**Hand-over note: portable sheet metal brake for siding crews**

I spent the day with a contractor whose crews fit fascia, sill trim and flashing. They fold painted aluminium on site and cut it with snips on the ground. They want a hand-operated brake on a folding stand, with a slitting cutter that works on the same set-up.

**What it must do**
- Fold and slit full 8 ft (2,440 mm) sheets of soft aluminium up to 0.7 mm thick. Allow 150 MPa flow stress.
- Put a fold up to 400 mm in from the sheet's edge.
- Fold to 120° in one stroke, with flanges down to 25 mm.
- Open at least 35 mm, so that an already folded edge goes in.
- Leave the painted face unmarked.
- Slit parallel to the fold within 1.5 mm.

**Use**
- One person works it. No job should need more than 200 N from them.
- It must not tip or slide on hard, level ground while it is worked.
- It must stand level where the ground is out by 70 mm.
- It sees about 100 folds a working day, outdoors, with rain and grit.

**Transport**
- Two people lift it off its stand: 55 kg at most without the stand.
- It rides in a van with 3.0 m of floor.

**Business**
- We expect 1,500 a year.
- It is a middle-priced professional tool. Cost matters, but crews will pay for one that lasts.
- The maker builds light-metal site equipment. They can cut, notch and drill long pieces but cannot machine long faces flat.
- Final assembly is by two people with hand tools, so nothing may need skilled fitting.

**Design reasoning**

**What the fold asks for**

Folding 2,440 mm of 0.7 mm sheet takes 150 × 0.7² / 4 × 2,440 = 45 Nm. I add a quarter for thick sheet and hardening and design for 56 Nm. That also equals 0.76 mm sheet over the whole 2,590 mm bed.

The leaf first touches the sheet about 19 mm from the bending edge, so it pushes with 56 / 0.0188 = 3.0 kN. The sheet also pries against the clamp's nose. I estimate 5 kN trying to lift the nose, and this sets the clamp.

**Holding 2.6 m of sheet without bowing**

| Choice | Alternative | Why it loses |
|---|---|---|
| Seven C-frames, 390 mm apart | Beams held only at their ends | For 0.2 mm sag under 5 kN, 5wL⁴/384EI needs I = 8 × 10⁷ mm⁴. Two 300 × 100 × 5 mm aluminium boxes have half that each and already weigh 54 kg |
| Seven frames | Five, 585 mm apart | Load per frame rises to 1.4 times, and throat stress from about 115 to 161 MPa; the alloy yields at 160 |
| Toggle on 6 mm pins | Eccentric shaft with the same lift in a quarter turn | Journals of 26 mm radius rub with 0.15 × 9.1 kN × 0.026 = 35 Nm, over 100 N more at the handles |
| Hinge pin in curved slots | Plain hinge 9 mm under the edge | By 60° the leaf has shifted 2 × 9 × sin 30° = 9 mm against the paint |
| Two rolling discs | Long fixed shear blade | Needs a true edge over 2.5 m, which this maker cannot machine |
| Legs splayed 43° | Splayed 33° | Front feet come 150 mm closer; the brake's weight alone then holds 69 Nm less, and locking can tip the stand |

The frames stand between a rear rail and the fixed jaw, with a 483 mm throat. The web is 4 mm thick, and 6 mm at the throat, where the moment is largest.

**A clamp that locks itself and can be set with a key**

Pivot arms on each frame carry the anvil. A locking bar turns on a pin through the frames. Its second pin, 22 mm lower, drives seven links that push the arms down. Locked, the toggle stands 3° past centre with the bar against the frame tips.

Long faces cannot be machined true, so every link has an adjusting screw with two jammed nuts. Each is set 3 mm too long. The frame springs by that amount and grips with about 670 N, or 4.7 kN in all. At the link this is 670 × 414 / 214 = 1.3 kN. A preloaded plug in each link should yield only above that, under overload; its preload after creep must be measured.

Opening lifts the trunnions about 23 mm. The arm ratio makes that 44 mm at the nose, about 43 after play. No return spring is fitted; the loop handles' weight holds the clamp open, so both must be on. With one off, the anvil can drop on a hand in the mouth: before release the bar needs a catch that holds it open by itself, at the price of one more movement to lock. It must carry the anvil with both handles off; where it bites and how a hand frees it are still to be worked out.

**Folding without rubbing the paint**

The 3 mm hinge pin sits in round holes in the leaf and in 60° slots in the jaw, struck at 9 mm radius about the bending edge. While the pin climbs the slots, the leaf's soft strip stays on one spot of the sheet. After that the leaf turns about the pin and the strip does move. Stainless skins, 0.5 mm thick, protect the jaw and the anvil's nose from grit.

Two bending handles stow between rail and jaw and pin onto plugs under the leaf. With hands 400 mm below the edge, 45 Nm takes 113 N in total up to 60°. At 120° the strip pushes 12.6 mm from the edge but 20.4 mm from the pin, along the sheet, so it takes 45 × 20.4 / 12.6 / 0.391 = 186 N.

**Slitting on the same clamp**

The cutter runs on two beads along the anvil and cuts 38 mm in front of the edge. Its 60 mm discs stand 59 mm apart, so they overlap by 1 mm. The sheet turns them. The cutter comes off the track before a fold.

A lift-off stop ends its run. In the end hole it leaves 2,487 mm of cut. For long flanges past 120° it is lifted off or moved to that hole.

**Keeping it on its feet**

Two beams carry the brake, with hooks over the rear rail and a screwed clip at the jaw. The feet stand 1,090 mm apart. Five button holes, 25 mm apart along the leg, give 4 × 25 × cos 43° = 73 mm of height. The braces sit 250 mm down the legs; 100 mm lower, the front one would touch the bending handles. A step hooks onto the front legs, so the user's weight resists sliding. From the step's middle to the open loop handles is 0.88 m, a reach to be tested.

**Pieces and processes at 1,500 a year**

| Pieces | Material | Process | What it asks |
|---|---|---|---|
| C-frames (10,500) | Aluminium A380 | Die cast, seats milled, pivots reamed, powder coated | Draft both ways, even ribs |
| Rail, jaw, anvil, bar, leaf, arms, links, legs, beams, carriage, deck, bending handles | 6063-T6 | Extruded or sawn from stock profile, notched, drilled, anodised | One section, thick pads at threads |
| Knife body | 6061-T6 | Milled from both sides | Open grooves, radiused pockets |
| Wear plate, nose strip | Stainless 304 | Roll formed | Bends of one thickness inside |
| Toggle rods, hinge pin | Stainless 304 | Cut from rod, pointed | Stock diameters |
| Trunnions, stubs, loop plugs, spacers | Free-cutting steel | Sawn or turned, drilled | Stock bar |
| Leaf plugs | 42CrMo4 | Turned, drilled | Stock bar |
| Knives | Tool steel O1 | Turned, hardened, ground | Grinding stock |
| Rollers | Acetal | Turned | Groove open at the rim |
| Gauge, cutter handle; end caps | PA6-GF30; TPE | Moulded | Draft, even walls |
| Contact strip, link plugs | TPU | Extruded, cut | One section |
| Scales | ASA | Cut, engraved | Flat strip |
| Loop handles, braces, extensions, head plates, hooks, step | Mild steel | Bent, sawn, laser cut or punched; coated | Holes clear of bends |

Bought: screws and nuts, shoulder screws, 608 bearings, detent pins, snap buttons, foam grips, rivets and rubber feet.

**Order of assembly**

1. Build the stand.
2. Screw the frames to the rail, then fit the jaw with its wear plate and the stowed handles.
3. Bolt on the arms, fit the preassembled links, then slide in the anvil.
4. Offer up the locking bar, feed both rods through and shut them in with set screws. Set each link for an even grip.
5. Mesh the leaf with the jaw, feed in the hinge pin from one end and rivet it. Add the gauge.
6. Set the brake under the stand's hooks and screw on the clips. Run the cutter onto its track and hook on the step.

**Check against the brief**

The model doesn't yet include the changes needed before release: the bar's catch, the feet's fine adjustment, longer loop handles, a stronger frame notch and rustproof discs.

- *8 ft sheets:* folding met, 2,590 mm bed; slitting to be tested. The cut is 2,487 mm long, but over its first 67 mm only two of the four rollers are on the track.
- *0.7 mm sheet:* to be tested. It lifts the nose with about 4.0 kN against 4.7 kN of grip. At my 56 Nm design load the grip falls short, and the nose would rise about 0.4 mm unless each link is set a third of a turn tighter.
- *400 mm depth:* met, 483 mm.
- *120° fold:* met for flanges up to 300 mm, which reach at least 126° before springback with the stop out of the way. A longer one meets the upright loop handles sooner, from about 350 mm before 120°. The buyer must say whether crews fold such flanges; the handles would then have to come off.
- *25 mm flange:* met, 19 mm. Nothing supports a shorter one.
- *35 mm opening:* met, about 43 mm, and 39 with the links at their longest.
- *Unmarked paint:* to be tested beyond 60°.
- *Slit within 1.5 mm:* to be tested; estimated ±0.9 mm, of which the rollers' total play is 0.4 mm.
- *200 N:* open. Folding to 120° takes 186 N plus the leaf's weight, and 186 × 56 / 45 = 231 N at my design load. With the handles' slides drawn out and the hands 500 mm below the edge, that falls to 231 × 391 / 491 = 184 N. Locking takes an estimated 170 N, or up to 170 × (3.27 / 3)² = 202 N with the links set a third of a turn tighter, which asks for slightly longer loop handles; cutting is unmeasured.
- *No tipping or sliding:* tipping met by estimate, sliding to be tested. Locking tips the stand with about 190 Nm. With the legs at 33° its weight would hold about the same; at 43° the brake's weight holds 47 × 9.81 × 0.15 = 69 Nm more, so about 259 Nm in all. The loaded step adds a little. That also covers links set a third of a turn tighter, which tip with at most 190 × (3.27 / 3)² = 226 Nm. Brake and stand weigh about 60 kg, so a 200 N pull needs a friction of 200 / (60 × 9.81) = 0.34 under the feet, and the step ties them to the user's own. The rear feet are plain steel tabs; if they slip on smooth, wet ground they need rubber soles. The rear foot tabs have peg holes for soft ground.
- *70 mm of ground:* met for range, 73 mm, but missed for level. The holes give 18 mm steps, so a foot may need up to 9 mm of packing to stand level. Before release each foot needs a fine adjustment that covers one step. How it works under legs that lean 43°, and beside the step's hooks at the front, is still to be worked out.
- *55 kg:* met by estimate, 47 kg, or 48.5 with the cutter; weigh the first one.
- *3.0 m van:* met, 2,620 mm.
- *100 folds a day outdoors:* to be tested. I estimate a local 154 MPa in compression where the frame is notched at the rail, close to yield. The tighter links could raise it to 154 × 3.27 / 3 = 168 MPa, past the alloy's 160, so the notch needs more than its 7 mm radius or a thicker rim. The throat's rib junctions freeze last, so the first castings there must be sectioned. Rain will rust the bare O1 discs, which need a stainless grade; grit in the hinge's slots is untried.
- *No long faces machined:* met.
- *Hand-tool assembly without skilled fitting:* to be tested; the seven links must be set to an even grip, with a gauge that needs no skill.
- *Middle price:* not costed; it takes quotes for 1,500 a year and the buyer's target.

Two more limits: a closed hem is unproven, and at 90° the flange is about 5° ahead of the gauge.

design.py (build123d, millimetres) builds the pieces and their assembly, and ends with product, the parts list, where each made piece names the folder of its shop programs. Its other words: bodies: what moves as one, the first standing still; joins: how the copies of a body hold; joints: a tree, each at 0 in the pose drawn; loose: taken away before the rest moves; stops: copies that meet at the end of a range; loops: pins that close a linkage; order: each copy with the way it comes from, and how far; show: about six seconds of the product at work; comes_out: pulls right out; carries: the load of its use; yearly: how many are made in a year; spec: the ratings, loads, sizes and flows of such a product. Part 1 of 2:

FILE: design.py
"""Portable siding brake with roller cutter, folding stand and step."""
from collections import namedtuple
from math import asin, atan2, cos, degrees, dist, radians, sin, sqrt, tan

from build123d import *


# The brake's sections are drawn in (x, z) from the bending edge; a third number rounds that corner.
LENGTH, HEIGHT, THROAT = 2590, 650, 483
FRAME_PITCH = 390
STATIONS = [FRAME_PITCH * i for i in range(-3, 4)]
END = LENGTH / 2
CAP, SPIGOT, BARB = 2.5, 10, 0.4  # soft end caps: face, depth in the profile, and their ring's grip
PITCH = {4: 0.7, 5: 0.8, 6: 1, 8: 1.25}  # ISO coarse threads
CLEAR = {5: 5.5, 6: 6.6, 8: 9}
STRETCH = 0.97  # a soft sleeve's bore, of the tube that it grips
SHOULDER_D, SHOULDER_LONG, SHOULDER_M, SHOULDER_THREAD = 5, 6, 4, 8  # shoulder screw 5 x 6, M4
PIN_GRIP, PIN_EYE = 30, 7.25  # detent pin 6 x 30; it has end play in the handles

# Rear rail and fixed jaw
BASE, SEAT = -72, -37  # underside of both, and the level at which the frames meet them
RAIL_X, RAIL_W, RAIL_WALL, RAIL_TOP = -530, 40, 3, 7
JAW_BACK, JAW_WEB, JAW_WALL, JAW_FLANGE, JAW_BOLT_Z = -36, 6, 4, -52, -56
SKIN = 0.5  # stainless wear plate and nose strip, bent to one thickness inside
WEAR_LINE = [(-1.5, -3), (0.45, -SKIN / 2), (-26, -SKIN / 2), (-32, -16)]

# C-frame
FRAME_HALF, WEB, RIM, RIB, EAR_HALF, EAR, EAR_BOLT = 15.5, 4, 5, 2.8, 28, 6.5, 22
DRAFT, POCKET_DRAFT, STOCK = 1.5, 2.7, 1
POCKET_R = 2.5  # small, so that the ribs' crossings cast sound
NOSE_RIM = 3.5  # thin, so that the lug's root casts sound
FRAME_BACK, FRAME_HEEL, FRAME_NOSE, FRAME_TOP, FRAME_UNDER = -548, -503, -209.75, 123.5, -61
FRAME_KEEL, KEEL_RAMP, HEEL_R = -70, (-115, -250), 7  # the lower arm deepens toward its root
ROOT_RIM, THROAT_WEB = 6.5, 6  # where the grip's moment is largest
ROOT_END, THROAT_END, THROAT_TOP = -259, -442, 40  # the ribs at which they end, and their height
RAIL_SEAT_END, JAW_SEAT_END = FRAME_HEEL - HEEL_R, JAW_FLANGE - 4
KINK = (-396, 120)
PIVOT = (-414, 71)
WINDOWS = [(-286, 97, 22), (-368, 101, 9)]  # x, z, diameter
RING_RIB = [PIVOT, (-504, 45), (-504, -43), (-70, -48.5)]
RIBS = [((-515, 93), (-468, 22)), ((-550, 15), (-480, 8)), ((-499, -19.5), (-476, -8)), ((-504, -39), (-492, -30)), ((-426, 118), PIVOT), (PIVOT, (-407, 35)),
        ((-340, 124), (-305, 60)), *[((x, -15), (x, FRAME_KEEL)) for x in (THROAT_END, -361, ROOT_END, -157, -70)]]

# Pivot arms, drawn from the pivot, and the anvil
ARM_TILT, ARM_GAP, ARM_WALL, ARM_FOOT, ARM_WIDE = 3, 16.2, 4, 9, 17
ARM_LOW, ARM_HIGH, ARM_REAR, ARM_TIP, ARM_MITRE = -20, 23, -12, 352, 305
ANVIL_RIBS = [311 + 15 * i for i in range(4)]
ARM_SCREWS, ARM_SCREW_Y = ANVIL_RIBS[::2], 27
TRUNNION_AT = (214, -6)
ARM = Pos(PIVOT[0], 0, PIVOT[1]) * Rot(0, ARM_TILT, 0)
GAP = 0.2  # under the locked, empty anvil: less than the thinnest sheet
NOSE_LINE = [(-16, 10.73), (1.8, GAP + SKIN / 2), (-24, GAP + SKIN / 2), (-24, 4.5)]
SLOPE_AT, SLOPE_ANGLE = (-25, 19), 35
SLOPE = Pos(SLOPE_AT[0], 0, SLOPE_AT[1]) * Rot(0, SLOPE_ANGLE, 0)
TRACK, BEAD, BEAD_HIGH, TRACK_RIB = 35, 3, 4.2, 6  # between the beads' centres, bead, its height, the ribs' height
TAPE_AT, TAPE_W, TAPE_T, TICK, TICK_DEEP = 7.5, 12, 1, 0.4, 0.3
STOP_Y, STOP_LONG, STOP_AT, STOP_HIGH = -1140, 30, 23, 13
PEG, PEG_LONG, STOP_YS = 5, 20, (STOP_Y, STOP_LONG / 2 - END)  # the stop's peg; for long sheets it goes in a second hole at the track's end

# Toggle: locking bar, links and loop handles
FRAME_PIN, LINK_PIN, ROD = (-204, 117), (-204, 95), 6
BAR_LENGTH, BAR_FRONT, BAR_EDGE, BAR_WALL, BAR_SLOT, SLOT_FLOOR = 2490, -171, 6, 3, 21, -190
KEEPER, KEEPER_SUNK, ROD_POINT = 8, 1, 1  # M8 x 8 set screws shut the rods in
BAR_LOW, BAR_HIGH, ROD_LENGTH = LINK_PIN[1] - BAR_EDGE, FRAME_PIN[1] + BAR_EDGE, BAR_LENGTH - 2 * (KEEPER + KEEPER_SUNK)
LINK_W, LINK_BODY, BLOCK, BLOCK_LONG = 20, 17, 18, 31
# Two nuts, jammed on the link's screw, carry the thrust from the plug's washer: a key in the screw sets the grip of each frame
LINK_SET, JAM_NUT, WASHER = 1.5, 2.5, (5.3, 15, 2)  # room to turn it in, ISO 4035 M5, DIN 7349 M5
PLUG_SEAT = LINK_BODY + LINK_SET + 2 * JAM_NUT + WASHER[2]
PRELOAD, TAKE_UP = 0.5, 3  # the 55 Shore D plug's squeeze under the screw's head, and how much too long the link is set
# The C-frame springs by the take-up and grips with about 670 N, and the plug gives under overload; the frames stand unsprung and the plug takes it all
SQUEEZE = PRELOAD + TAKE_UP
LOOP_X, LOOP_Y, LOOP_HALF, LOOP_KNEE, LOOP_PEAK, LOOP_R = -188, 390, 295, 183, 292, 80
TUBE, TUBE_WALL, GRIP_D, GRIP_HALF = 22, 3, 28, 170  # the thick wall's weight keeps the open clamp on its stop
COLLAR_D, COLLAR, PLUG_LONG, RING_PIN_AT, RING_PIN_HOLE = 24, 9.5, 32, 18, 6.2
STEM_D, STEM = 14, 31.5  # the plug's stem stands on the bar's lower wall
LOOP_FOOT = BAR_LOW + BAR_WALL + STEM + COLLAR
LOOP_PLUGS = [s * LOOP_Y + t * LOOP_HALF for s in (-1, 1) for t in (-1, 1)]

# Sliding-pin hinge and bending leaf
HINGE_PIN, PIN_PLAY, PIN_ARC, SLOT_ARC, KNUCKLE_R = 3, 0.4, 9, 60, 3.5  # pin, its play, radius and angle of its path
KNUCKLES, KNUCKLE_PITCH, NOTCH = 110, 23.5, 12
PIN_HEAD, PIN_HEAD_HIGH, PIN_POINT = 4.8, 1, 0.8  # the ends are pointed until they are riveted
LEAF_LENGTH, LEAF_HANG, OVERBEND = LENGTH + 2, 6, 60
LEAF_FLOOR, STRIP_T, STRIP_BEAD, STRIP_AT = 13.1, 2.5, 3.4, 10.5  # the strip's seat from the bending edge
STRIP_NECK, STRIP_PLAY, STRIP_SHORT = 1.8, 0.4, 10  # it slides in, and lies between the gauge's foot and a screw in the groove's far end
BOX_X, BOX_Z, BOX_W, BOX_H, BOX_WALL = -10, -53, 22, 28, 3.3
LEAF_PLUGS, LEAF_PLUG_LONG, LEAF_PIN_AT = (-520, 520), 75, 55
GAUGE_AT, GAUGE_R, GAUGE_T, GAUGE_W, GAUGE_ARC, GAUGE_FOOT = (7, 35), 69, 4, 24, (-21, 145), 3
SCALE_ARC, SCALE_W = (10, 138), 20

# Bending handles, stowed between rail and jaw
STOW_Y, HANDLE, SLIDE, SLIDE_WALL, HANDLE_LONG, SLIDE_LONG, HANDLE_BUTTON = 1250, 22, 15, 1.5, 405, 178, -125
RAIL_STUB, JAW_STUB = (SLIDE, 35), (11.8, 26)  # diameter, length

# Cutter
CUTTER_Y, CARRIAGE_LONG, CARRIAGE_UNDER, CARRIAGE_TOP, DECK_LONG, DECK_WALL = 1140, 180, 11, 19, 90, 5
ROLLER_D, ROLLER_ROOT, ROLLER_T, ROLLER_LOW = 25.4, 22, 9.9, 0.9
ROLLER_BORE, ROLLER_RECESS = SHOULDER_D + 0.1, (10, 4.2)  # for the shoulder screw
ROLLER_GROOVE = [BEAD_HIGH - ROLLER_LOW + s * (BEAD / 2 + 0.05) for s in (-1, 1)]
ROLLER_U = BEAD / 2 + ROLLER_ROOT / 2 + 0.15
ROLLERS = [(ROLLER_U, -75), (TRACK - ROLLER_U, -50), (TRACK - ROLLER_U, 50), (ROLLER_U, 75)]
DECK_SCREWS = [(22, -22), (22, 22)]
CUT, KNIFE_D, KNIFE_T, OVERLAP, KNIFE_LAND, KNIFE_BEVEL = 38, 60, 8.5, 1, 1.5, 3
KNIFE_SET = 0.15  # each knife is drawn so far against the other, which takes up its bearing's tilt; the rings stand offset for it
BEARING = (8, 22, 7)  # ISO 15 ball bearing 608
KNIFE_SEAT, KNIFE_BORE, KNIFE_LIP, KNIFE_POCKET = BEARING[1] - 0.01, 18, KNIFE_T - BEARING[2], KNIFE_D + 2
KNIVES = [(1, KNIFE_D / 2 - OVERLAP), (-1, -KNIFE_D / 2)]  # side of the cut, height
BODY_T, BODY_Y, BODY_Z, BODY_CORNER = 20, (-36, 74), (-70, 66), 12
GROOVE, OFFCUT_ANGLE, KNIFE_ROOM = 6, 18, 0.5
SPACER, SPACER_D, SPACER_BORE = KNIFE_LIP + KNIFE_ROOM - KNIFE_SET, 12, 8.2  # ground to press the knives together
MOUTH = [(BODY_Y[0] - 6, -20), (6, -3.5, 3), (6, 4.5, 3), (BODY_Y[0] - 6, 12)]
BODY_SCREWS, BODY_SCREW_Z, BODY_SHIFT = (-24, 46), 58, -12
DECK_LINE = [(-80, 62), (-50, 87), (56, 72)]
HAND_W, HAND_WALL, HAND_TOP, HAND_GRIP, HAND_RIB, HAND_CELLS = 28, 4, 140, 19, 2.8, 4

# Stand and step
STAND_X, STAND_Y, SPLAY, FOLD = -271, 665, 43, 38
BEAM_X, BEAM_W, BEAM_H, BEAM_WALL = (-546, -30), 32, 25, 2.5
BEAM_TOP = HEIGHT + BASE
HOOK_BOLTS, HOOK_W, CLIP_BOLT, CLIP_HIGH, CLIP_W = (-533, -512), 11, -66, 10, 30
LEG_PIVOT, LEG_D, LEG_BORE, LEG_RIB, LEG_TOP, LEG_END = (51, 530), 31, 25.5, (-27.5, -13), 14, 616
LEG = Pos(LEG_PIVOT[0], 0, LEG_PIVOT[1]) * Rot(0, -SPLAY, 0)  # z up the leg, x outward
LOCK_AT, SLEEVE_AT, BUTTON_AT, BUTTON, BUTTON_OUT, HEIGHT_STEP = 80, 250, 485, 8, 6, 25  # down the leg; the front brace clears the hands on the bending handles
LOCK_SINK, HANDLE_SINK = 13.5, 10  # countersinks let a finger follow the buttons in
SHEET, HEAD_FLANGE, HEAD_BOLTS = 2, (10, 105), (-20, 20)
SLEEVE_LONG, SLEEVE_SCREW, BRACE, BRACE_AT = 80, -18.5, (20, 50, 1.5), -15
SLEEVE_HALF = LEG_D / 2 + 0.2 + SHEET
EXT_D, EXT_WALL, EXT_TOP, STOP_SCREW_AT = 25, 1.5, 445, 678
FERRULE_D, FERRULE_LONG, FERRULE_R, FERRULE_END = 33, 32, 5, 6
TAB, TAB_HOLE, FLAT = (-20, 38, 36), 24, 4  # from the leg's foot: inner end, outer end, width; pegged down, the tabs take the pull on the loop handles
PLANKS, PLANK_W, PLANK_H, PLANK_LONG, RIVET_AT, RIVET_HOLE = (327, 408), 52, 24, 1380, 9.5, 5.2
TREAD, TREAD_PITCH, TREAD_ROWS, TREAD_AT = (15, 2.4, 1), 30, 42, 8
STEP_TAIL, STEP_STRAP, STEP_NECK, STEP_SLOT = 76, 44, 312, (210, 253)

UP, DOWN = (Align.CENTER, Align.CENTER, Align.MIN), (Align.CENTER, Align.CENTER, Align.MAX)
X, Y, Z = Vector(1, 0, 0), Vector(0, 1, 0), Vector(0, 0, 1)
Bore = namedtuple("Bore", "at along d depth tap sink", defaults=[False, 0])


def polar(r, angle, centre=(0, 0)):
    return centre[0] + r * cos(radians(angle)), centre[1] + r * sin(radians(angle))


def on_slope(up, out):
    """A point so far up the anvil's slope, and so far out from it."""
    return polar(out, 90 - SLOPE_ANGLE, polar(up, 180 - SLOPE_ANGLE, SLOPE_AT))


def on_arm(along, up):
    return polar(up, 90 - ARM_TILT, polar(along, -ARM_TILT, PIVOT))


def on_leaf(along, deep=0):
    """A point along the contact strip's seat, and so deep under it."""
    return polar(along, 35, polar(LEAF_FLOOR + deep, -55))


def xz(point, y=0):
    return Vector(point[0], y, point[1])


def facing(point, way):
    return Plane(point, z_dir=way).location


TRUNNION = on_arm(*TRUNNION_AT)
LINK_LENGTH = dist(LINK_PIN, TRUNNION)
LINK_LEAN = degrees(atan2(TRUNNION[0] - LINK_PIN[0], LINK_PIN[1] - TRUNNION[1]))
RUBBER_LONG = round(LINK_LENGTH - PLUG_SEAT - BLOCK / 2 + SQUEEZE, 1)
SLOPE_OUT = xz(polar(1, 90 - SLOPE_ANGLE))
ARM_UP = xz(polar(1, 90 - ARM_TILT))
KNUCKLE_YS = [(i - (KNUCKLES - 1) / 2) * KNUCKLE_PITCH for i in range(KNUCKLES)]
JAW_NOTCHES = [(i - KNUCKLES / 2) * KNUCKLE_PITCH for i in range(KNUCKLES + 1)]
JAW_FACE = 55  # slope of the jaw's front, under the bending edge
FLOOR_AT = LEG_PIVOT[1] / cos(radians(SPLAY))
FERRULE_AT = (LEG_PIVOT[1] - FERRULE_R - (FERRULE_D / 2 - FERRULE_R) * sin(radians(SPLAY))) / cos(radians(SPLAY)) + FERRULE_R
STEP_UNDER = (LEG * Pos(FERRULE_D / 2, 0, FERRULE_LONG - FERRULE_AT)).position.Z
STEP_LINE = [(195, STEP_UNDER + FLAT / 2), (276, STEP_UNDER + FLAT / 2), (296, PLANK_H + FLAT / 2), (436, PLANK_H + FLAT / 2)]
SLEEVE_LINE = [(x, s * (SLEEVE_HALF - SHEET / 2)) for x, s in ((9, -1), (LEG_RIB[0] - SHEET / 2, -1), (LEG_RIB[0] - SHEET / 2, 1), (9, 1))]
PLANK_LINE = [(s * (PLANK_W - SHEET) / 2, z) for s, z in ((-1, 0), (-1, PLANK_H - SHEET / 2), (1, PLANK_H - SHEET / 2), (1, 0))]
TREADS = [(s * TREAD_AT, (i - (TREAD_ROWS - 1) / 2 + s / 4) * TREAD_PITCH, 45 * (-1) ** i) for s in (-1, 1) for i in range(TREAD_ROWS)]
TAPE_TICKS = [(y - END, 9 if y % 100 == 0 else 6.5 if y % 50 == 0 else 4) for y in range(10, LENGTH, 10)]
# A tick for each 5 degrees as seen from the bending edge: its angle on the gauge's arc, and its length
SCALE_TICKS = [(a + degrees(asin(dist(GAUGE_AT, (0, 0)) / GAUGE_R * sin(radians(a) - atan2(GAUGE_AT[1], GAUGE_AT[0])))), 14 if a % 15 == 0 else 8)
               for a in range(35, 120, 5)]

# Holes
RAIL_HOLES = [*[Bore((RAIL_X, y + s * EAR_BOLT, SEAT), -Z, 6, RAIL_TOP + 3, True) for y in STATIONS for s in (-1, 1)],
              *[Bore((RAIL_X + side * RAIL_W / 2, s * STOW_Y, JAW_BOLT_Z), -side * X, d, RAIL_WALL + 5) for s in (-1, 1) for side, d in ((1, CLEAR[6]), (-1, 11))]]
JAW_BOLTS = [y + s * EAR_BOLT for y in STATIONS for s in (-1, 1)] + [-STOW_Y, STOW_Y]
JAW_HOLES = [Bore((JAW_BACK + JAW_WEB, y, JAW_BOLT_Z), -X, CLEAR[6], JAW_WEB + 3) for y in JAW_BOLTS]
FRAME_BORES = [(PIVOT, 8.1, 8, FRAME_HALF + 0.5), (FRAME_PIN, ROD + 0.1, 7, LINK_W / 2)]  # place, bore, radius and half width of the boss
FRAME_HOLES = [*[Bore((RAIL_X, s * EAR_BOLT, SEAT), Z, CLEAR[6], EAR + 3) for s in (-1, 1)],
               *[Bore((JAW_BACK, s * EAR_BOLT, JAW_BOLT_Z), -X, CLEAR[6], EAR + 3) for s in (-1, 1)],
               *[Bore(xz(place, -half), Y, bore, 2 * half + 4) for place, bore, _, half in FRAME_BORES]]
ARM_BORES = [((0, 0), 8.1, 26), (TRUNNION_AT, SHOULDER_D + 0.1, 16)]  # place, bore, scallop in the foot
ANVIL_HOLES = [*[Bore(xz(on_arm(u, ARM_LOW), y + s * ARM_SCREW_Y), -ARM_UP, 5, 11, True) for y in STATIONS for s in (-1, 1) for u in ARM_SCREWS],
               *[Bore(xz(on_slope(STOP_AT, 0), y), -SLOPE_OUT, PEG + 0.2, 15) for y in STOP_YS]]
STOP_HOLES = [Bore(xz(on_slope(STOP_AT, STOP_HIGH)), -SLOPE_OUT, PEG - 0.02, STOP_HIGH + 3)]
BAR_HOLES = [Bore((LOOP_X, y, z), way, d, BAR_WALL + 8) for y in LOOP_PLUGS for z, way, d in ((BAR_HIGH, -Z, STEM_D + 0.25), (BAR_LOW, Z, CLEAR[8]))]
KEEPER_HOLES = [Bore(xz(p, s * BAR_LENGTH / 2), -s * Y, KEEPER, KEEPER + 4, True) for s in (-1, 1) for p in (FRAME_PIN, LINK_PIN)]
LINK_HOLES = [Bore((0, -LINK_W / 2, 0), Y, ROD + 0.1, LINK_W + 3), Bore((0, 0, -LINK_BODY), Z, 5, LINK_BODY - 7, True)]
TRUNNION_HOLES = [Bore((0, 0, BLOCK / 2), -Z, CLEAR[5], BLOCK + 3), *[Bore((0, s * BLOCK_LONG / 2, 0), -s * Y, SHOULDER_M, SHOULDER_THREAD + 2, True) for s in (-1, 1)]]
STRIP_GROOVE = on_leaf(STRIP_AT, 3.2)
GAUGE_SCREWS = [on_leaf(3.5, 4.2), on_leaf(-4, 4.2)]
LEAF_HOLES = [*[Bore((BOX_X, y, BOX_Z - BOX_H / 2), Z, SLIDE + 0.1, 9) for y in LEAF_PLUGS],
              *[Bore((BOX_X + BOX_W / 2, y, BOX_Z), -X, CLEAR[5], BOX_W + 3) for y in LEAF_PLUGS],
              *[Bore(xz(p, -LEAF_LENGTH / 2), Y, 2.3, 9) for p in GAUGE_SCREWS]]
LEAF_PLUG_HOLES = [Bore((-SLIDE / 2, 0, BOX_WALL - BOX_H / 2), X, CLEAR[5], SLIDE + 3), Bore((0, -SLIDE / 2, -LEAF_PIN_AT), Y, RING_PIN_HOLE, SLIDE + 3)]
LOOP_PLUG_HOLES = [Bore((0, -TUBE / 2, STEM + COLLAR + RING_PIN_AT), Y, RING_PIN_HOLE, TUBE + 3)]
HANDLE_HOLES = [Bore((HANDLE_BUTTON, -HANDLE / 2, 0), Y, 6.5, HANDLE + 3, sink=HANDLE_SINK),
                Bore((RAIL_X + RAIL_W / 2 + LEAF_PIN_AT - BOX_H + BOX_WALL - 1, 0, HANDLE / 2), -Z, RING_PIN_HOLE, HANDLE + 3)]
SLIDE_HOLES = [Bore((HANDLE_BUTTON, -SLIDE / 2, 0), Y, 6.3, SLIDE + 3)]
CARRIAGE_HOLES = [*[Bore(xz(on_slope(u, CARRIAGE_UNDER), y), SLOPE_OUT, SHOULDER_M, 11, True) for u, y in ROLLERS],
                  *[Bore(xz(on_slope(u, CARRIAGE_UNDER), y), SLOPE_OUT, CLEAR[5], 11) for u, y in DECK_SCREWS]]
DECK_FACES = [(b - a).normalized() for a, b in zip(map(xz, DECK_LINE), map(xz, DECK_LINE[1:]))]
HAND_SEATS = [(xz(DECK_LINE[1]) + face * far, face.cross(Y)) for face, far in zip(DECK_FACES, (-14, 86))]
DECK_HOLES = [*[Bore(xz(on_slope(u, CARRIAGE_TOP), y), SLOPE_OUT, 5, DECK_WALL + 3, True) for u, y in DECK_SCREWS],
              *[Bore((CUT - BODY_T / 2, y + BODY_SHIFT, BODY_SCREW_Z), -X, 6, 12, True) for y in BODY_SCREWS],
              *[Bore(p, -up, 5, 11, True) for p, up in HAND_SEATS]]
HAND_HOLES = [Bore(p, up, CLEAR[5], HAND_WALL + 3) for p, up in HAND_SEATS]
BEAM_HOLES = [Bore((CLIP_BOLT, 0, 0), -Z, CLEAR[8], BEAM_WALL + 4), Bore((CLIP_BOLT, 0, -BEAM_H), Z, 14, BEAM_WALL + 5),
              *[Bore((x, -BEAM_W / 2, -BEAM_H / 2), Y, CLEAR[8], BEAM_W + 4) for x in (*HOOK_BOLTS, *[STAND_X + x for x in HEAD_BOLTS])]]

CLIP_HOLES = [Bore((CLIP_BOLT, 0, BASE + CLIP_HIGH), -Z, 8, CLIP_HIGH + 3, True)]
LEG_HOLES = [*[Bore((x, -LEG_D / 2, -s), Y, d, LEG_D + 4) for x, s, d in ((0, 0, 8.3), (0, LOCK_AT, BUTTON + 0.3), (0, SLEEVE_AT, BUTTON + 0.3), (SLEEVE_SCREW, SLEEVE_AT, 3.8))],
             *[Bore((LEG_D / 2, 0, -BUTTON_AT - i * HEIGHT_STEP), -X, BUTTON + 0.5, 8) for i in range(5)]]
EXT_HOLES = [Bore((EXT_D / 2, 0, -BUTTON_AT), -X, BUTTON + 0.3, 7), Bore((EXT_D / 2, 0, -STOP_SCREW_AT), -X, 3.8, 5)]
HEAD_HOLES = [*[((x, BEAM_TOP - BEAM_H / 2), CLEAR[8]) for x in HEAD_BOLTS], *[((s * LEG_PIVOT[0], LEG_PIVOT[1]), 8.3) for s in (-1, 1)]]

LOCK_HOLES = [Bore((s * x, -FLAT, z), Y, BUTTON + 0.5, FLAT + 4, sink=LOCK_SINK) for s in (-1, 1) for x, z in [polar(LOCK_AT, SPLAY - 90, LEG_PIVOT)]]
SLEEVE_HOLES = [(0, BUTTON + 0.5), (SLEEVE_SCREW, 5.2)]


def rounded(*corners):
    points = [c[:2] for c in corners]
    clockwise = sum(a[0] * b[1] - a[1] * b[0] for a, b in zip(points, points[1:] + points[:1])) < 0
    with BuildSketch() as shape:
        Polygon(*(points[::-1] if clockwise else points), align=None)
        for corner in corners:
            if len(corner) == 3:
                fillet(shape.vertices().sort_by_distance(corner[:2])[0], corner[2])
    return shape.sketch


def pad(w, h, radius, at=(0, 0)):
    with BuildSketch() as shape:
        with Locations(at):
            RectangleRounded(w, h, radius)
    return shape.sketch


def disc(d, at=(0, 0)):
    with BuildSketch() as shape:
        with Locations(at):
            Circle(d / 2)
    return shape.sketch


def strip(line, thickness, radius=None):
    """The section of a strip that is bent along its middle line, to one thickness inside."""
    with BuildSketch() as shape:
        with BuildLine():
            FilletPolyline(*line, radius=radius or 1.5 * thickness)
        trace(line_width=thickness)
    return shape.sketch


def drill(holes):
    cuts = [Solid.make_cylinder(h.d / 2, h.depth, Plane(h.at, z_dir=h.along)) for h in holes]
    cuts += [Solid.make_cone(h.sink / 2, 0, h.sink / 2, Plane(h.at, z_dir=h.along)) for h in holes if h.sink]
    add(cuts, mode=Mode.SUBTRACT)


def tap_drill(hole):
    """The plain end of a blind thread."""
    return Bore(hole.at, hole.along, hole.d - PITCH[hole.d], hole.depth + 2.5 * PITCH[hole.d])


def profile(section, length, holes=()):
    with BuildPart() as piece:
        with BuildSketch(Plane.XZ):
            add(section)
        extrude(amount=length / 2, both=True)
        if holes:
            drill(holes)
    return piece.part


def turned(*corners):
    with BuildPart() as piece:
        with BuildSketch(Plane.XZ):
            add(rounded(*corners))
        revolve(axis=Axis.Z)
    return piece.part


def ring(inside, outside, high):
    return turned((inside / 2, 0), (outside / 2, 0), (outside / 2, high), (inside / 2, high))


def end_cap(outline, void):
    """A face over the profile's near end, and a hollow spigot with a barbed ring that is pressed into it."""
    with BuildSketch() as barb:
        add(void)
        offset(amount=BARB)
    with BuildSketch() as hollow:
        add(void)
        offset(amount=-1.8, kind=Kind.INTERSECTION)
    with BuildPart() as cap:
        with BuildSketch(Plane.XZ.offset(-SPIGOT)):
            add(hollow.sketch)
        core = extrude(amount=SPIGOT, taper=1, mode=Mode.PRIVATE)
        extrude(Plane.XZ * void.face(), amount=-SPIGOT, taper=0.5)
        extrude(Plane.XZ.offset(-SPIGOT / 2) * barb.face(), amount=-3, taper=12)
        add(core, mode=Mode.SUBTRACT)
        extrude(Plane.XZ * outline.face(), amount=CAP)
    return cap.part


# ---- Frame

def frame_outline(nose=FRAME_NOSE):
    tip = JAW_BACK + STOCK
    return rounded((FRAME_BACK, SEAT - STOCK), (FRAME_BACK, 87, 62), (*KINK, 60), (nose, FRAME_TOP, 1.5), (nose, 97, 3), (-290, 62, 40),
                   (-THROAT, 17.5, 19), (-THROAT, -16.5, 19), (-115, -33, 100), (-66, -33, 10), (-59, SEAT + STOCK, 10), (tip, SEAT + STOCK),
                   (tip, BASE + JAW_WALL + 0.3), (-54, BASE + JAW_WALL + 0.3, 5), (-59, FRAME_UNDER, 5), (KEEL_RAMP[0], FRAME_UNDER, 100),
                   (KEEL_RAMP[1], FRAME_KEEL, 100), (FRAME_HEEL, FRAME_KEEL, 3), (FRAME_HEEL, SEAT - STOCK, HEEL_R))


def frame_cells(rim):
    """Between the rim and the ribs."""
    with BuildSketch() as cells:
        add(frame_outline(FRAME_NOSE + rim - NOSE_RIM))
        offset(amount=-rim)
        add(strip(RING_RIB, RIB, 42), mode=Mode.SUBTRACT)
        with BuildLine():
            for rib in RIBS:
                Line(*rib)
        trace(line_width=RIB, mode=Mode.SUBTRACT)
        with Locations(PIVOT):
            Circle(FRAME_BORES[0][2] + 1, mode=Mode.SUBTRACT)
    return cells.faces()


def behind(cell, x):
    return cell.center().X < x and cell.center().Y < THROAT_TOP


def frame_casting():
    """As it leaves the die, with stock on the seats and cored bores."""
    outline = frame_outline()
    cells = [*[c for c in frame_cells(RIM) if not behind(c, ROOT_END)], *[c for c in frame_cells(ROOT_RIM) if behind(c, ROOT_END)]]
    pockets = [offset(offset(cell, -POCKET_R), POCKET_R).face() for cell in cells]
    crown = (FRAME_BACK, 0), (FRAME_BACK, 87, 62), (*KINK, 60), (FRAME_NOSE, FRAME_TOP), (FRAME_NOSE, 0)
    with BuildPart() as flange:  # the wide crown along the top
        extrude(rounded(*crown), amount=EAR_HALF, taper=DRAFT)
        extrude(Pos(0, 0, EAR_HALF) * offset(rounded(*crown), -RIM + 0.6, mode=Mode.PRIVATE), amount=-EAR_HALF, taper=DRAFT, mode=Mode.SUBTRACT)
        extrude(rounded((-560, 50), (-200, 50), (-200, 130), (-560, 130)), amount=EAR_HALF, mode=Mode.INTERSECT)
        with BuildSketch(Plane.XZ):
            Polygon((-545, 0), (-545, FRAME_HALF - 1), (KINK[0], EAR_HALF), (KINK[0] + 60, EAR_HALF), (-225, FRAME_HALF - 1), (-225, 0), align=None)
        extrude(amount=-2 * FRAME_TOP, mode=Mode.INTERSECT)
    with BuildPart() as half:
        extrude(outline, amount=FRAME_HALF, taper=DRAFT)
        for pocket in pockets:
            web = THROAT_WEB if behind(pocket, THROAT_END) else WEB
            tool = extrude(Pos(0, 0, FRAME_HALF) * pocket, amount=web / 2 - FRAME_HALF, taper=POCKET_DRAFT, mode=Mode.PRIVATE)
            add(tool.solid().fillet(1, tool.faces().sort_by(Axis.Z)[0].edges()), mode=Mode.SUBTRACT)
        add(flange.part)
        with BuildSketch():  # ears for the screws of rail and jaw
            with Locations((FRAME_BACK, SEAT - STOCK)):
                Rectangle(RAIL_SEAT_END - FRAME_BACK, EAR, align=Align.MIN)
            with Locations((JAW_BACK + STOCK, SEAT + STOCK)):
                Rectangle(EAR, SEAT + STOCK - BASE - JAW_WALL - 0.3, align=Align.MAX)
        extrude(amount=EAR_HALF, taper=DRAFT)
        for place, bore, radius, wide in FRAME_BORES:
            with BuildSketch():
                SlotCenterPoint((place[0] - 1, place[1]), place, 2 * radius)
            extrude(amount=wide, taper=DRAFT)
            with Locations(place):
                Cone(bore / 2 - 1, bore / 2 - 0.35, wide, align=UP, mode=Mode.SUBTRACT)
        for x, z, d in WINDOWS:
            with Locations((x, z)):
                Cone(d / 2 + 3.4, d / 2 + 3, 7, align=UP)
                Cone(d / 2, d / 2 + 0.5, 7, align=UP, mode=Mode.SUBTRACT)
        mirror(about=Plane.XY)
    return Plane.XZ * half.part


def make_frame():
    casting = frame_casting()
    with BuildPart() as frame:
        add(casting)
        with BuildSketch(Plane.XZ):  # seats for rail and jaw
            with Locations((RAIL_SEAT_END, SEAT)):
                Rectangle(50, 10, align=Align.MAX)
            with Locations((JAW_SEAT_END, SEAT)):
                Rectangle(30, 10, align=Align.MIN)
        extrude(amount=EAR_HALF, both=True, mode=Mode.SUBTRACT)
        split(bisect_by=Plane.YZ.offset(JAW_BACK), keep=Keep.BOTTOM)
        drill(FRAME_HOLES)
    return frame.part


def rail_shapes():
    """Outline and void."""
    high = SEAT - BASE
    return (pad(RAIL_W, high, 3, (RAIL_X, BASE + high / 2)),
            pad(RAIL_W - 2 * RAIL_WALL, high - RAIL_WALL - RAIL_TOP, 3, (RAIL_X, BASE + (high + RAIL_WALL - RAIL_TOP) / 2)))


def hollow(shapes):
    return shapes[0] - shapes[1:]


def make_rear_rail():
    return profile(hollow(rail_shapes()), LENGTH - 2 * CAP, RAIL_HOLES)


def make_rail_cap():
    return end_cap(*[Pos(-RAIL_X, 0) * shape for shape in rail_shapes()])


def jaw_shapes():
    """Outline and voids."""
    lip, shoulder = WEAR_LINE[1:3]
    front = JAW_BACK + JAW_WEB
    waist = lip[1] - (lip[0] - front) * tan(radians(JAW_FACE))
    return (rounded((*lip, 1.5 * SKIN), (*shoulder, 1.5 * SKIN), (-38.5, SEAT + JAW_WALL, 5), (JAW_FLANGE, SEAT + JAW_WALL, 1), (JAW_FLANGE, SEAT), (JAW_BACK, SEAT),
                    (JAW_BACK, BASE + JAW_WALL), (JAW_FLANGE, BASE + JAW_WALL), (JAW_FLANGE, BASE, 1), (front, BASE, 1), (front, waist, 4)),
            rounded((-6.5, -4, 2.2), (-23.8, -4, 2.2), (-27.8, -14.5, 2.2), (-13.9, -14.5, 2.2)),
            rounded((-17.5, -20, 1.5), (-29.8, -20, 1.5), (-33.5, -30, 3), (-33, -42, 1.5)))


def jaw_section():
    ends = -90, SLOT_ARC - 90
    with BuildSketch() as section:
        add(hollow(jaw_shapes()))
        with BuildLine(mode=Mode.PRIVATE) as finger:
            CenterArc((0, 0), PIN_ARC, -120, 120 + ends[1])
        SlotArc(finger.edge(), 2 * KNUCKLE_R + 0.3)
        with BuildLine(mode=Mode.PRIVATE) as path:
            CenterArc((0, 0), PIN_ARC, ends[0], SLOT_ARC)
        SlotArc(path.edge(), HINGE_PIN + PIN_PLAY, mode=Mode.SUBTRACT)
        add(disc(3.6, Vector(WEAR_LINE[-1]) - Vector(0.2, 0.5)))  # bead that is rolled onto the wear plate's edge
        add(strip(WEAR_LINE, SKIN), mode=Mode.SUBTRACT)
    return section.sketch


JAW_NOTCH_PLANE = Plane(xz(polar(SKIN / 2 + 0.05, JAW_FACE - 90, WEAR_LINE[1])), x_dir=Y, z_dir=xz(polar(1, JAW_FACE - 90)))
LEAF_NOTCH_PLANE = Plane(xz(on_leaf(0)), x_dir=Y, z_dir=xz(polar(1, 125)))


def knuckled(section, length, holes, plane, notches):
    with BuildPart() as piece:
        add(profile(section, length, holes))
        with Locations(plane):
            with Locations(*[(y, 0) for y in notches]):
                Box(NOTCH, 50, 20, align=UP, mode=Mode.SUBTRACT)
    return piece.part


def make_jaw():
    return knuckled(jaw_section(), LENGTH - 2 * CAP, JAW_HOLES, JAW_NOTCH_PLANE, JAW_NOTCHES)


def make_wear_plate():
    return profile(strip(WEAR_LINE, SKIN), LENGTH - 2 * CAP)


def make_near_jaw_cap():
    return end_cap(*jaw_shapes()[:2])


def make_far_jaw_cap():
    return mirror(make_near_jaw_cap(), Plane.XZ)


# ---- Clamp

def arm_section(side):
    """Across the arm, in (y, z)."""
    inner, wall, outer, foot = side * ARM_GAP, side * (ARM_GAP + ARM_WALL), side * (ARM_GAP + ARM_WIDE), ARM_LOW + ARM_FOOT
    return rounded((inner, ARM_LOW), (outer, ARM_LOW, 1), (outer, foot, 1), (wall, foot, 1), (wall, ARM_HIGH, 1), (inner, ARM_HIGH, 1))


ARM_CORNERS = [[(ARM_REAR, ARM_HIGH - 10), (ARM_REAR + 12, ARM_HIGH)], [(ARM_MITRE, ARM_HIGH), (ARM_TIP, ARM_LOW + ARM_FOOT)]]


def arm_holes(side):
    return [Bore((u, side * ARM_SCREW_Y, ARM_LOW), Z, CLEAR[5], ARM_FOOT + 3) for u in ARM_SCREWS]


def make_arm(side):
    with BuildPart() as arm:
        with BuildSketch(Plane.YZ.offset(ARM_REAR)):
            add(arm_section(side))
        extrude(amount=ARM_TIP - ARM_REAR)
        with BuildSketch(Plane.XZ):
            for corners, end in zip(ARM_CORNERS, (ARM_REAR, ARM_TIP)):
                Polygon(*corners, (end, ARM_HIGH), align=None)
        extrude(amount=ARM_GAP + ARM_WIDE, both=True, mode=Mode.SUBTRACT)
        drill([Bore(xz(p, side * (ARM_GAP + ARM_WALL)), side * Y, scallop, ARM_WIDE) for p, _, scallop in ARM_BORES])
        drill([Bore(xz(p), side * Y, d, 2 * ARM_GAP) for p, d, _ in ARM_BORES] + arm_holes(side))
    return arm.part


def make_near_arm():
    return make_arm(-1)


def make_far_arm():
    return make_arm(1)


def anvil_section():
    tip, heel = NOSE_LINE[1:3]
    under = ARM_LOW - 5.5
    with BuildSketch() as section:
        add(rounded((*tip, 1.5 * SKIN), (-22, 14.2), (*on_slope(-3.2, TRACK_RIB), 1), (*on_slope(-0.5, TRACK_RIB), 0.5), on_slope(-0.5, 0),
                    on_slope(TRACK + 0.5, 0), (*on_slope(TRACK + 0.5, TRACK_RIB), 0.5), (*on_slope(TRACK + 4, TRACK_RIB), 1.5), on_slope(TRACK + 4, 0),
                    on_arm(ARM_TIP + 5, ARM_LOW), on_arm(ARM_MITRE, ARM_LOW), on_arm(ARM_MITRE, under), (*on_arm(ARM_TIP + 12, under), 8),
                    (heel[0], 6), (*heel, 1.5 * SKIN)))
        with Locations(on_slope(0, BEAD_HIGH), on_slope(TRACK, BEAD_HIGH)):  # the cutter's track
            Circle(BEAD / 2)
        with Locations(*[on_arm(u, under + 1.5) for u in ANVIL_RIBS]):  # ribs under the flange
            Circle(3.4)
        with Locations(on_slope(TAPE_AT, 0)):
            Rectangle(TAPE_W + 0.4, 2 * TAPE_T, rotation=-SLOPE_ANGLE, mode=Mode.SUBTRACT)
        add(strip(NOSE_LINE, SKIN), mode=Mode.SUBTRACT)
    return section.sketch


def make_anvil():
    return profile(anvil_section(), LENGTH, ANVIL_HOLES)


def make_nose_strip():
    return profile(strip(NOSE_LINE, SKIN), LENGTH)


def make_tape_scale():
    with BuildPart() as tape:
        Box(LENGTH, TAPE_W, TAPE_T, align=UP)
        with BuildSketch(Plane.XY.offset(TAPE_T)):
            add([Pos(x, (long - TAPE_W) / 2 + 1) * Face.make_rect(TICK, long) for x, long in TAPE_TICKS])
        extrude(amount=-TICK_DEEP, mode=Mode.SUBTRACT)
    return tape.part


def stop_section():
    return rounded((*on_slope(-12, -1.5), 1), (*on_slope(-9, STOP_HIGH), 14), (*on_slope(TRACK + 8.5, STOP_HIGH), 6), (*on_slope(TRACK + 8.5, 3), 1),
                   (*on_slope(TRACK + 4.5, 3), 1), (*on_slope(TRACK + 4.5, 8.5), 2), (*on_slope(STOP_AT + 5, 8.5), 2), on_slope(STOP_AT + 5, 0),
                   on_slope(STOP_AT - 5, 0), (*on_slope(STOP_AT - 5, 8.5), 2), (*on_slope(-5.5, 8.5), 8), (*on_slope(-7.7, -1.5), 1))


def make_track_stop():
    return profile(stop_section(), STOP_LONG, STOP_HOLES)


def bar_shapes():
    """Outline, void, and the bores of the two rods."""
    back, mid = FRAME_PIN[0] - BAR_EDGE, (BAR_LOW + BAR_HIGH) / 2
    half, inner, web = BAR_HIGH - mid, BAR_FRONT - BAR_WALL, FRAME_PIN[0] + BAR_EDGE

    def both(*corners):
        return rounded(*[(x, mid + z, r) for x, z, r in corners], *[(x, mid - z, r) for x, z, r in reversed(corners)])

    return (both((back, half, BAR_EDGE), (BAR_FRONT - 9, half, 5), (BAR_FRONT, half - 9, 5)),
            both((web, half - BAR_WALL, 3), (inner - 7.2, half - BAR_WALL, 3), (inner, half - BAR_WALL - 7.2, 3)),
            *[disc(ROD + 0.3, p) for p in (FRAME_PIN, LINK_PIN)], pad(6, 9, 2, (FRAME_PIN[0], mid)))


def make_locking_bar():
    with BuildPart() as bar:
        add(profile(hollow(bar_shapes()), BAR_LENGTH, BAR_HOLES + KEEPER_HOLES + [tap_drill(h) for h in KEEPER_HOLES]))
        with Locations(*[(SLOT_FLOOR, y, FRAME_PIN[1]) for y in STATIONS]):
            Box(30, BAR_SLOT, 80, align=(Align.MAX, Align.CENTER, Align.CENTER), mode=Mode.SUBTRACT)
    return bar.part


def make_bar_cap():
    return end_cap(*[Pos(0, -(BAR_LOW + BAR_HIGH) / 2) * shape for shape in bar_shapes()[:2]])


def make_toggle_rod():
    return make_pin(ROD, ROD_LENGTH, ROD_POINT)


def link_section():
    with BuildSketch() as section:
        add(rounded((-5.4, -1), (5.4, -1), (BLOCK / 2, -LINK_BODY + 4, 3), (BLOCK / 2, -LINK_BODY, 0.5), (-BLOCK / 2, -LINK_BODY, 0.5), (-BLOCK / 2, -LINK_BODY + 4, 3)))
        Circle(5.5)
    return section.sketch


def make_link():
    return profile(link_section(), LINK_W, LINK_HOLES + [tap_drill(LINK_HOLES[1])])


def make_rubber_plug():
    return ring(CLEAR[5], BLOCK, RUBBER_LONG)


def make_trunnion():
    return profile(Rectangle(BLOCK, BLOCK), BLOCK_LONG, TRUNNION_HOLES + [Bore((0, -BLOCK_LONG / 2, 0), Y, SHOULDER_M - PITCH[SHOULDER_M], BLOCK_LONG)])


LOOP_LINE = [(-LOOP_HALF, 0), (-LOOP_HALF, LOOP_KNEE), (0, LOOP_PEAK), (LOOP_HALF, LOOP_KNEE), (LOOP_HALF, 0)]


def bent_tube(line, outside, inside):
    with BuildPart() as tube:
        with BuildLine(Plane.YZ) as path:
            FilletPolyline(*line, radius=LOOP_R)
        with BuildSketch(Plane(path.wire() @ 0, z_dir=path.wire() % 0)):
            Circle(outside / 2)
            Circle(inside / 2, mode=Mode.SUBTRACT)
        sweep()
    return tube.part


def make_loop_handle():
    with BuildPart() as loop:
        add(bent_tube(LOOP_LINE, TUBE, TUBE - 2 * TUBE_WALL))
        drill([Bore((0, -LOOP_HALF - TUBE, RING_PIN_AT), Y, RING_PIN_HOLE, 2 * (LOOP_HALF + TUBE))])
    return loop.part

def make_grip():
    low = LOOP_PEAK - (LOOP_PEAK - LOOP_KNEE) * GRIP_HALF / LOOP_HALF
    return bent_tube([(-GRIP_HALF, low), (0, LOOP_PEAK), (GRIP_HALF, low)], GRIP_D, STRETCH * TUBE)


def shaft(*steps):
    """Half section of a turned piece from (diameter, length) steps, with both ends chamfered."""
    line, z = [], 0
    for d, long in steps:
        line += [(d / 2, z), (d / 2, z + long)]
        z += long
    return [(line[0][0] - 1, 0), (line[0][0], 1), *line[1:-1], (line[-1][0], z - 1), (line[-1][0] - 1, z)]


LOOP_PLUG_LINE = shaft((STEM_D, STEM), (COLLAR_D, COLLAR), (TUBE - 2 * TUBE_WALL - 0.5, PLUG_LONG))
LOOP_PLUG_THREAD, STUB_THREAD = Bore((0, 0, 0), Z, 8, 18, True), Bore((0, 0, 0), Z, 6, 18, True)


def plug(line, holes):
    with BuildPart() as piece:
        add(turned((0, 0), *line, (0, line[-1][1])))
        drill(holes + [tap_drill(h) for h in holes if h.tap])
    return piece.part


def make_loop_plug():
    return plug(LOOP_PLUG_LINE, [LOOP_PLUG_THREAD] + LOOP_PLUG_HOLES)

# ---- Bending leaf

def leaf_shapes():
    """Outline and void of the box."""
    return [pad(BOX_W - 2 * wall, BOX_H - 2 * wall, r, (BOX_X, BOX_Z)) for wall, r in ((0, 1.5), (BOX_WALL, 2.2))]


def strip_bead(play=0):
    with BuildSketch() as bead:
        with Locations(STRIP_GROOVE):
            Circle((STRIP_BEAD - play) / 2)
        with Locations(on_leaf(STRIP_AT, 1)):
            Rectangle(STRIP_NECK - play, 3, rotation=35)
    return bead.sketch


def leaf_section():
    front, top = BOX_X + BOX_W / 2, BOX_Z + BOX_H / 2
    with BuildSketch() as section:
        add(rounded((-KNUCKLE_R, -PIN_ARC), polar(KNUCKLE_R, 60, (0, -PIN_ARC)), on_leaf(1.5), (*on_leaf(15.5), 0.5), (21.5, -4, 1), (21.5, -12, 4),
                    (front, -26, 10), (front, top - 2), (-KNUCKLE_R, top - 2)))
        add(hollow(leaf_shapes()))
        with Locations((0, -PIN_ARC)):
            Circle(KNUCKLE_R)
            Circle((HINGE_PIN + PIN_PLAY) / 2, mode=Mode.SUBTRACT)
        add(strip_bead(), mode=Mode.SUBTRACT)
    return section.sketch


def make_leaf():
    return knuckled(leaf_section(), LEAF_LENGTH, LEAF_HOLES, LEAF_NOTCH_PLANE, KNUCKLE_YS)


def contact_section():
    with BuildSketch() as section:
        add(rounded(on_leaf(7.4), on_leaf(15.5), (*on_leaf(15.5, -STRIP_T), 1), (*on_leaf(7.4, -STRIP_T), 1)))
        add(strip_bead(STRIP_PLAY))
    return section.sketch


def make_contact_strip():
    return profile(contact_section(), LEAF_LENGTH - STRIP_SHORT)


def make_hinge_pin():
    half = LEAF_LENGTH / 2 + 0.1
    head = [(HINGE_PIN / 2, half), (PIN_HEAD / 2, half), (PIN_HEAD / 2, half + PIN_HEAD_HIGH), (0, half + PIN_HEAD_HIGH)]
    return turned(*head, *[(r, -z) for r, z in reversed(head)])


def make_leaf_cap():
    return end_cap(*[Pos(-BOX_X, 0) * shape for shape in leaf_shapes()])


def make_leaf_plug():
    with BuildPart() as piece:
        with Locations((0, 0, -LEAF_PLUG_LONG)):
            add(turned((0, 0), *shaft((SLIDE, LEAF_PLUG_LONG)), (0, LEAF_PLUG_LONG)))
        drill(LEAF_PLUG_HOLES)
    return piece.part


def arc_band(inside, thick, arc):
    with BuildSketch() as band:
        with BuildLine():
            CenterArc(GAUGE_AT, inside + thick / 2, arc[0], arc[1] - arc[0])
        trace(line_width=thick)
    return band.sketch


def make_gauge():
    with BuildSketch() as sickle:
        add(arc_band(GAUGE_R - GAUGE_T, GAUGE_T, GAUGE_ARC))
        add(strip([(19.5, -9), (19.5, -2), polar(GAUGE_R + 3, GAUGE_ARC[1] - 1, GAUGE_AT)], GAUGE_T))
    with BuildPart() as gauge:
        extrude(Plane.XZ * sickle.face(), amount=GAUGE_W, taper=0.6)
        with BuildSketch(Plane.XZ):
            add(rounded((12, -3), (21, 0), (21, -12, 3), (7, -23, 3), (1, -17, 3)))
        extrude(amount=GAUGE_FOOT)
        drill([Bore(xz(p), -Y, 3.2, GAUGE_FOOT) for p in GAUGE_SCREWS])
    return gauge.part


def make_gauge_scale():
    with BuildPart() as scale_strip:
        with BuildSketch(Plane.XZ):
            add(arc_band(GAUGE_R, TAPE_T, SCALE_ARC))
        extrude(amount=SCALE_W)
        for angle, long in SCALE_TICKS:
            with Locations(Location(xz(polar(GAUGE_R + TAPE_T, angle, GAUGE_AT), -1 - long / 2), (0, -angle, 0))):
                Box(2 * TICK_DEEP, long, TICK, mode=Mode.SUBTRACT)
    return scale_strip.part


def handle_section():
    with BuildSketch() as section:
        RectangleRounded(HANDLE, HANDLE, 5)
        RectangleRounded(SLIDE + 0.4, SLIDE + 0.4, 1, mode=Mode.SUBTRACT)
        with GridLocations(11, HANDLE + 1, 2, 2):  # flutes
            Circle(1.5, mode=Mode.SUBTRACT)
    return section.sketch


def along_x(section, start, length, holes):
    with BuildPart() as piece:
        with BuildSketch(Plane.YZ.offset(start)):
            add(section)
        extrude(amount=length)
        drill(holes)
    return piece.part


def box_section(w, h, wall):
    return pad(w, h, 1.5 * wall) - pad(w - 2 * wall, h - 2 * wall, 0.5 * wall)


def make_bending_handle():
    return along_x(handle_section(), RAIL_X + RAIL_W / 2, HANDLE_LONG, HANDLE_HOLES)


def make_handle_slide():
    return along_x(box_section(SLIDE, SLIDE, SLIDE_WALL), JAW_BACK - SLIDE_LONG, SLIDE_LONG, SLIDE_HOLES)


def make_rail_stub():
    return plug(shaft(RAIL_STUB), [STUB_THREAD])


def make_jaw_stub():
    return plug(shaft(JAW_STUB), [STUB_THREAD])


# ---- Cutter

def carriage_section():
    return rounded((*on_slope(-13, -1), 1), (*on_slope(-10, CARRIAGE_TOP), 16), (*on_slope(TRACK + 9, CARRIAGE_TOP), 3), (*on_slope(TRACK + 9, 3), 1),
                   (*on_slope(TRACK + 5, 3), 1), (*on_slope(TRACK + 5, CARRIAGE_UNDER), 3), (*on_slope(-6, CARRIAGE_UNDER), 6), (*on_slope(-8, -1), 1))


def make_carriage():
    return profile(carriage_section(), CARRIAGE_LONG, CARRIAGE_HOLES)


def deck_section():
    face, (tail, ridge, nose) = CUT - BODY_T / 2, DECK_LINE
    outline = rounded((*tail, 2), (*ridge, 6), (*nose, 1), (nose[0], BODY_Z[1], 1), (face, BODY_Z[1]), (face, 50, 1), (6, 50, 10), (-1, 30, 3),
                      (*on_slope(2, CARRIAGE_TOP), 3), on_slope(TRACK + 9, CARRIAGE_TOP))
    void = rounded((-68, 65.5, 2), (-48.5, 81.7, 3), (face - 9, 72.2, 3), (face - 9, 55, 3), (2.5, 55, 12), (-4.5, 35.5, 2),
                   (*on_slope(3.5, CARRIAGE_TOP + DECK_WALL), 4), (*on_slope(TRACK + 10, CARRIAGE_TOP + DECK_WALL), 4))
    return outline - void


def make_deck():
    return profile(deck_section(), DECK_LONG, DECK_HOLES)


def make_roller():
    rim, root, (recess, deep), (low, high) = ROLLER_D / 2, ROLLER_ROOT / 2, ROLLER_RECESS, ROLLER_GROOVE
    return turned((recess / 2, 0), (rim, 0), (rim, low), (root, low, BEAD / 2), (root, high, BEAD / 2), (rim, high), (rim, ROLLER_T),
                  (ROLLER_BORE / 2, ROLLER_T), (ROLLER_BORE / 2, deep), (recess / 2, deep))


def make_knife():
    rim, seat, bore = KNIFE_D / 2, KNIFE_SEAT / 2, KNIFE_BORE / 2
    return turned((bore, 0), (rim, 0), (rim, KNIFE_LAND), (rim - KNIFE_BEVEL, KNIFE_T), (seat, KNIFE_T), (seat, KNIFE_LIP), (bore, KNIFE_LIP))


def make_knife_spacer():
    return ring(SPACER_BORE, SPACER_D, SPACER)


# The clamped sheet runs straight on through the inner groove; the offcut is led down through the outer one
BODY_GROOVES = [(-1, (-GROOVE, GROOVE / 2 - 0.5), (BODY_Y[1] + GROOVE, GROOVE / 2 - 0.5)),
                (1, (0, -GROOVE / 2 + 1), polar(BODY_Y[1] + 2 * GROOVE, -OFFCUT_ANGLE, (0, -GROOVE / 2 + 1)))]
BODY_CORNERS = [[(y, BODY_Z[0] + BODY_CORNER), (y - s * BODY_CORNER, BODY_Z[0]), (y, BODY_Z[0])] for s, y in zip((-1, 1), BODY_Y)]


def make_knife_body():
    with BuildPart() as body:
        with BuildSketch(Plane.YZ):
            with Locations((BODY_Y[0], BODY_Z[0])):
                Rectangle(BODY_Y[1] - BODY_Y[0], BODY_Z[1] - BODY_Z[0], align=Align.MIN)
            add(rounded(*MOUTH), mode=Mode.SUBTRACT)
            for corner in BODY_CORNERS:
                Polygon(*corner, align=None, mode=Mode.SUBTRACT)
        extrude(amount=BODY_T / 2, both=True)
        for side, a, b in BODY_GROOVES:
            with BuildSketch(Plane.YZ.offset(-side * KNIFE_ROOM)):
                SlotCenterPoint((Vector(a) + Vector(b)) / 2, b, GROOVE)
            extrude(amount=side * BODY_T, mode=Mode.SUBTRACT)
        drill([Bore((-side * KNIFE_ROOM, 0, z), side * X, KNIFE_POCKET, BODY_T) for side, z in KNIVES])
        drill([Bore((-BODY_T / 2, y, z), X, d, BODY_T) for y, z, d in [(0, z, 8) for _, z in KNIVES] + [(y, BODY_SCREW_Z, CLEAR[6]) for y in BODY_SCREWS]])
    return body.part


def cutter_handle_moulding():
    rear, front = [p + up * HAND_WALL / 2 for p, up in HAND_SEATS]
    a, b, c, d = [(p.X, p.Z) for p in (rear - DECK_FACES[0] * 8, rear + DECK_FACES[0] * 14, front + DECK_FACES[1] * 14, front - DECK_FACES[1] * 8)]
    low, post = HAND_TOP - HAND_GRIP, c[0] + 7
    back, nose = b[0] - HAND_WALL / 2, post + HAND_WALL / 2
    pitch = (nose - back - HAND_RIB) / HAND_CELLS
    with BuildSketch() as loop:
        add(strip([a, b, (b[0], low + 5)], HAND_WALL, 4))
        add(strip([d, c, (post, low - 14), (post, low + 5)], HAND_WALL, 4))
        add(rounded((back, low), (nose, low), (nose, HAND_TOP, 6), (back, HAND_TOP, 4)))
    with BuildPart() as half:
        extrude(loop.sketch, amount=HAND_W / 2, taper=0.7)
        with BuildSketch(Plane.XY.offset(HAND_W / 2)):  # cells between the grip's ribs
            with Locations(((back + nose) / 2, HAND_TOP - HAND_GRIP / 2)):
                with GridLocations(pitch, 0, HAND_CELLS, 1):
                    RectangleRounded(pitch - HAND_RIB, HAND_GRIP - 2 * HAND_RIB, 3)
        extrude(amount=(HAND_RIB - HAND_W) / 2, taper=1, mode=Mode.SUBTRACT)
        mirror(about=Plane.XY)
    return Plane.XZ * half.part


def make_cutter_handle():
    with BuildPart() as handle:
        add(cutter_handle_moulding())
        drill(HAND_HOLES)
    return handle.part


# ---- Stand and step

def make_beam():
    return along_x(Pos(0, -BEAM_H / 2) * box_section(BEAM_W, BEAM_H, BEAM_WALL), BEAM_X[0], BEAM_X[1] - BEAM_X[0], BEAM_HOLES)


def hook_shape():
    back, front, top = RAIL_X - RAIL_W / 2, HOOK_BOLTS[1] + 13, SEAT + 0.5
    outline = rounded((BEAM_X[0], BASE - BEAM_H, 5), (front, BASE - BEAM_H, 3), (front, BASE, 3), (back, BASE, 2), (back, top, 2), (RAIL_X, top, 3),
                      (RAIL_X, top + HOOK_W, 3), (back - HOOK_W, top + HOOK_W, 8), (back - HOOK_W, BASE - 6, 8))
    return outline - [disc(CLEAR[8], (x, BASE - BEAM_H / 2)) for x in HOOK_BOLTS]


def make_hook():
    return profile(hook_shape(), FLAT)
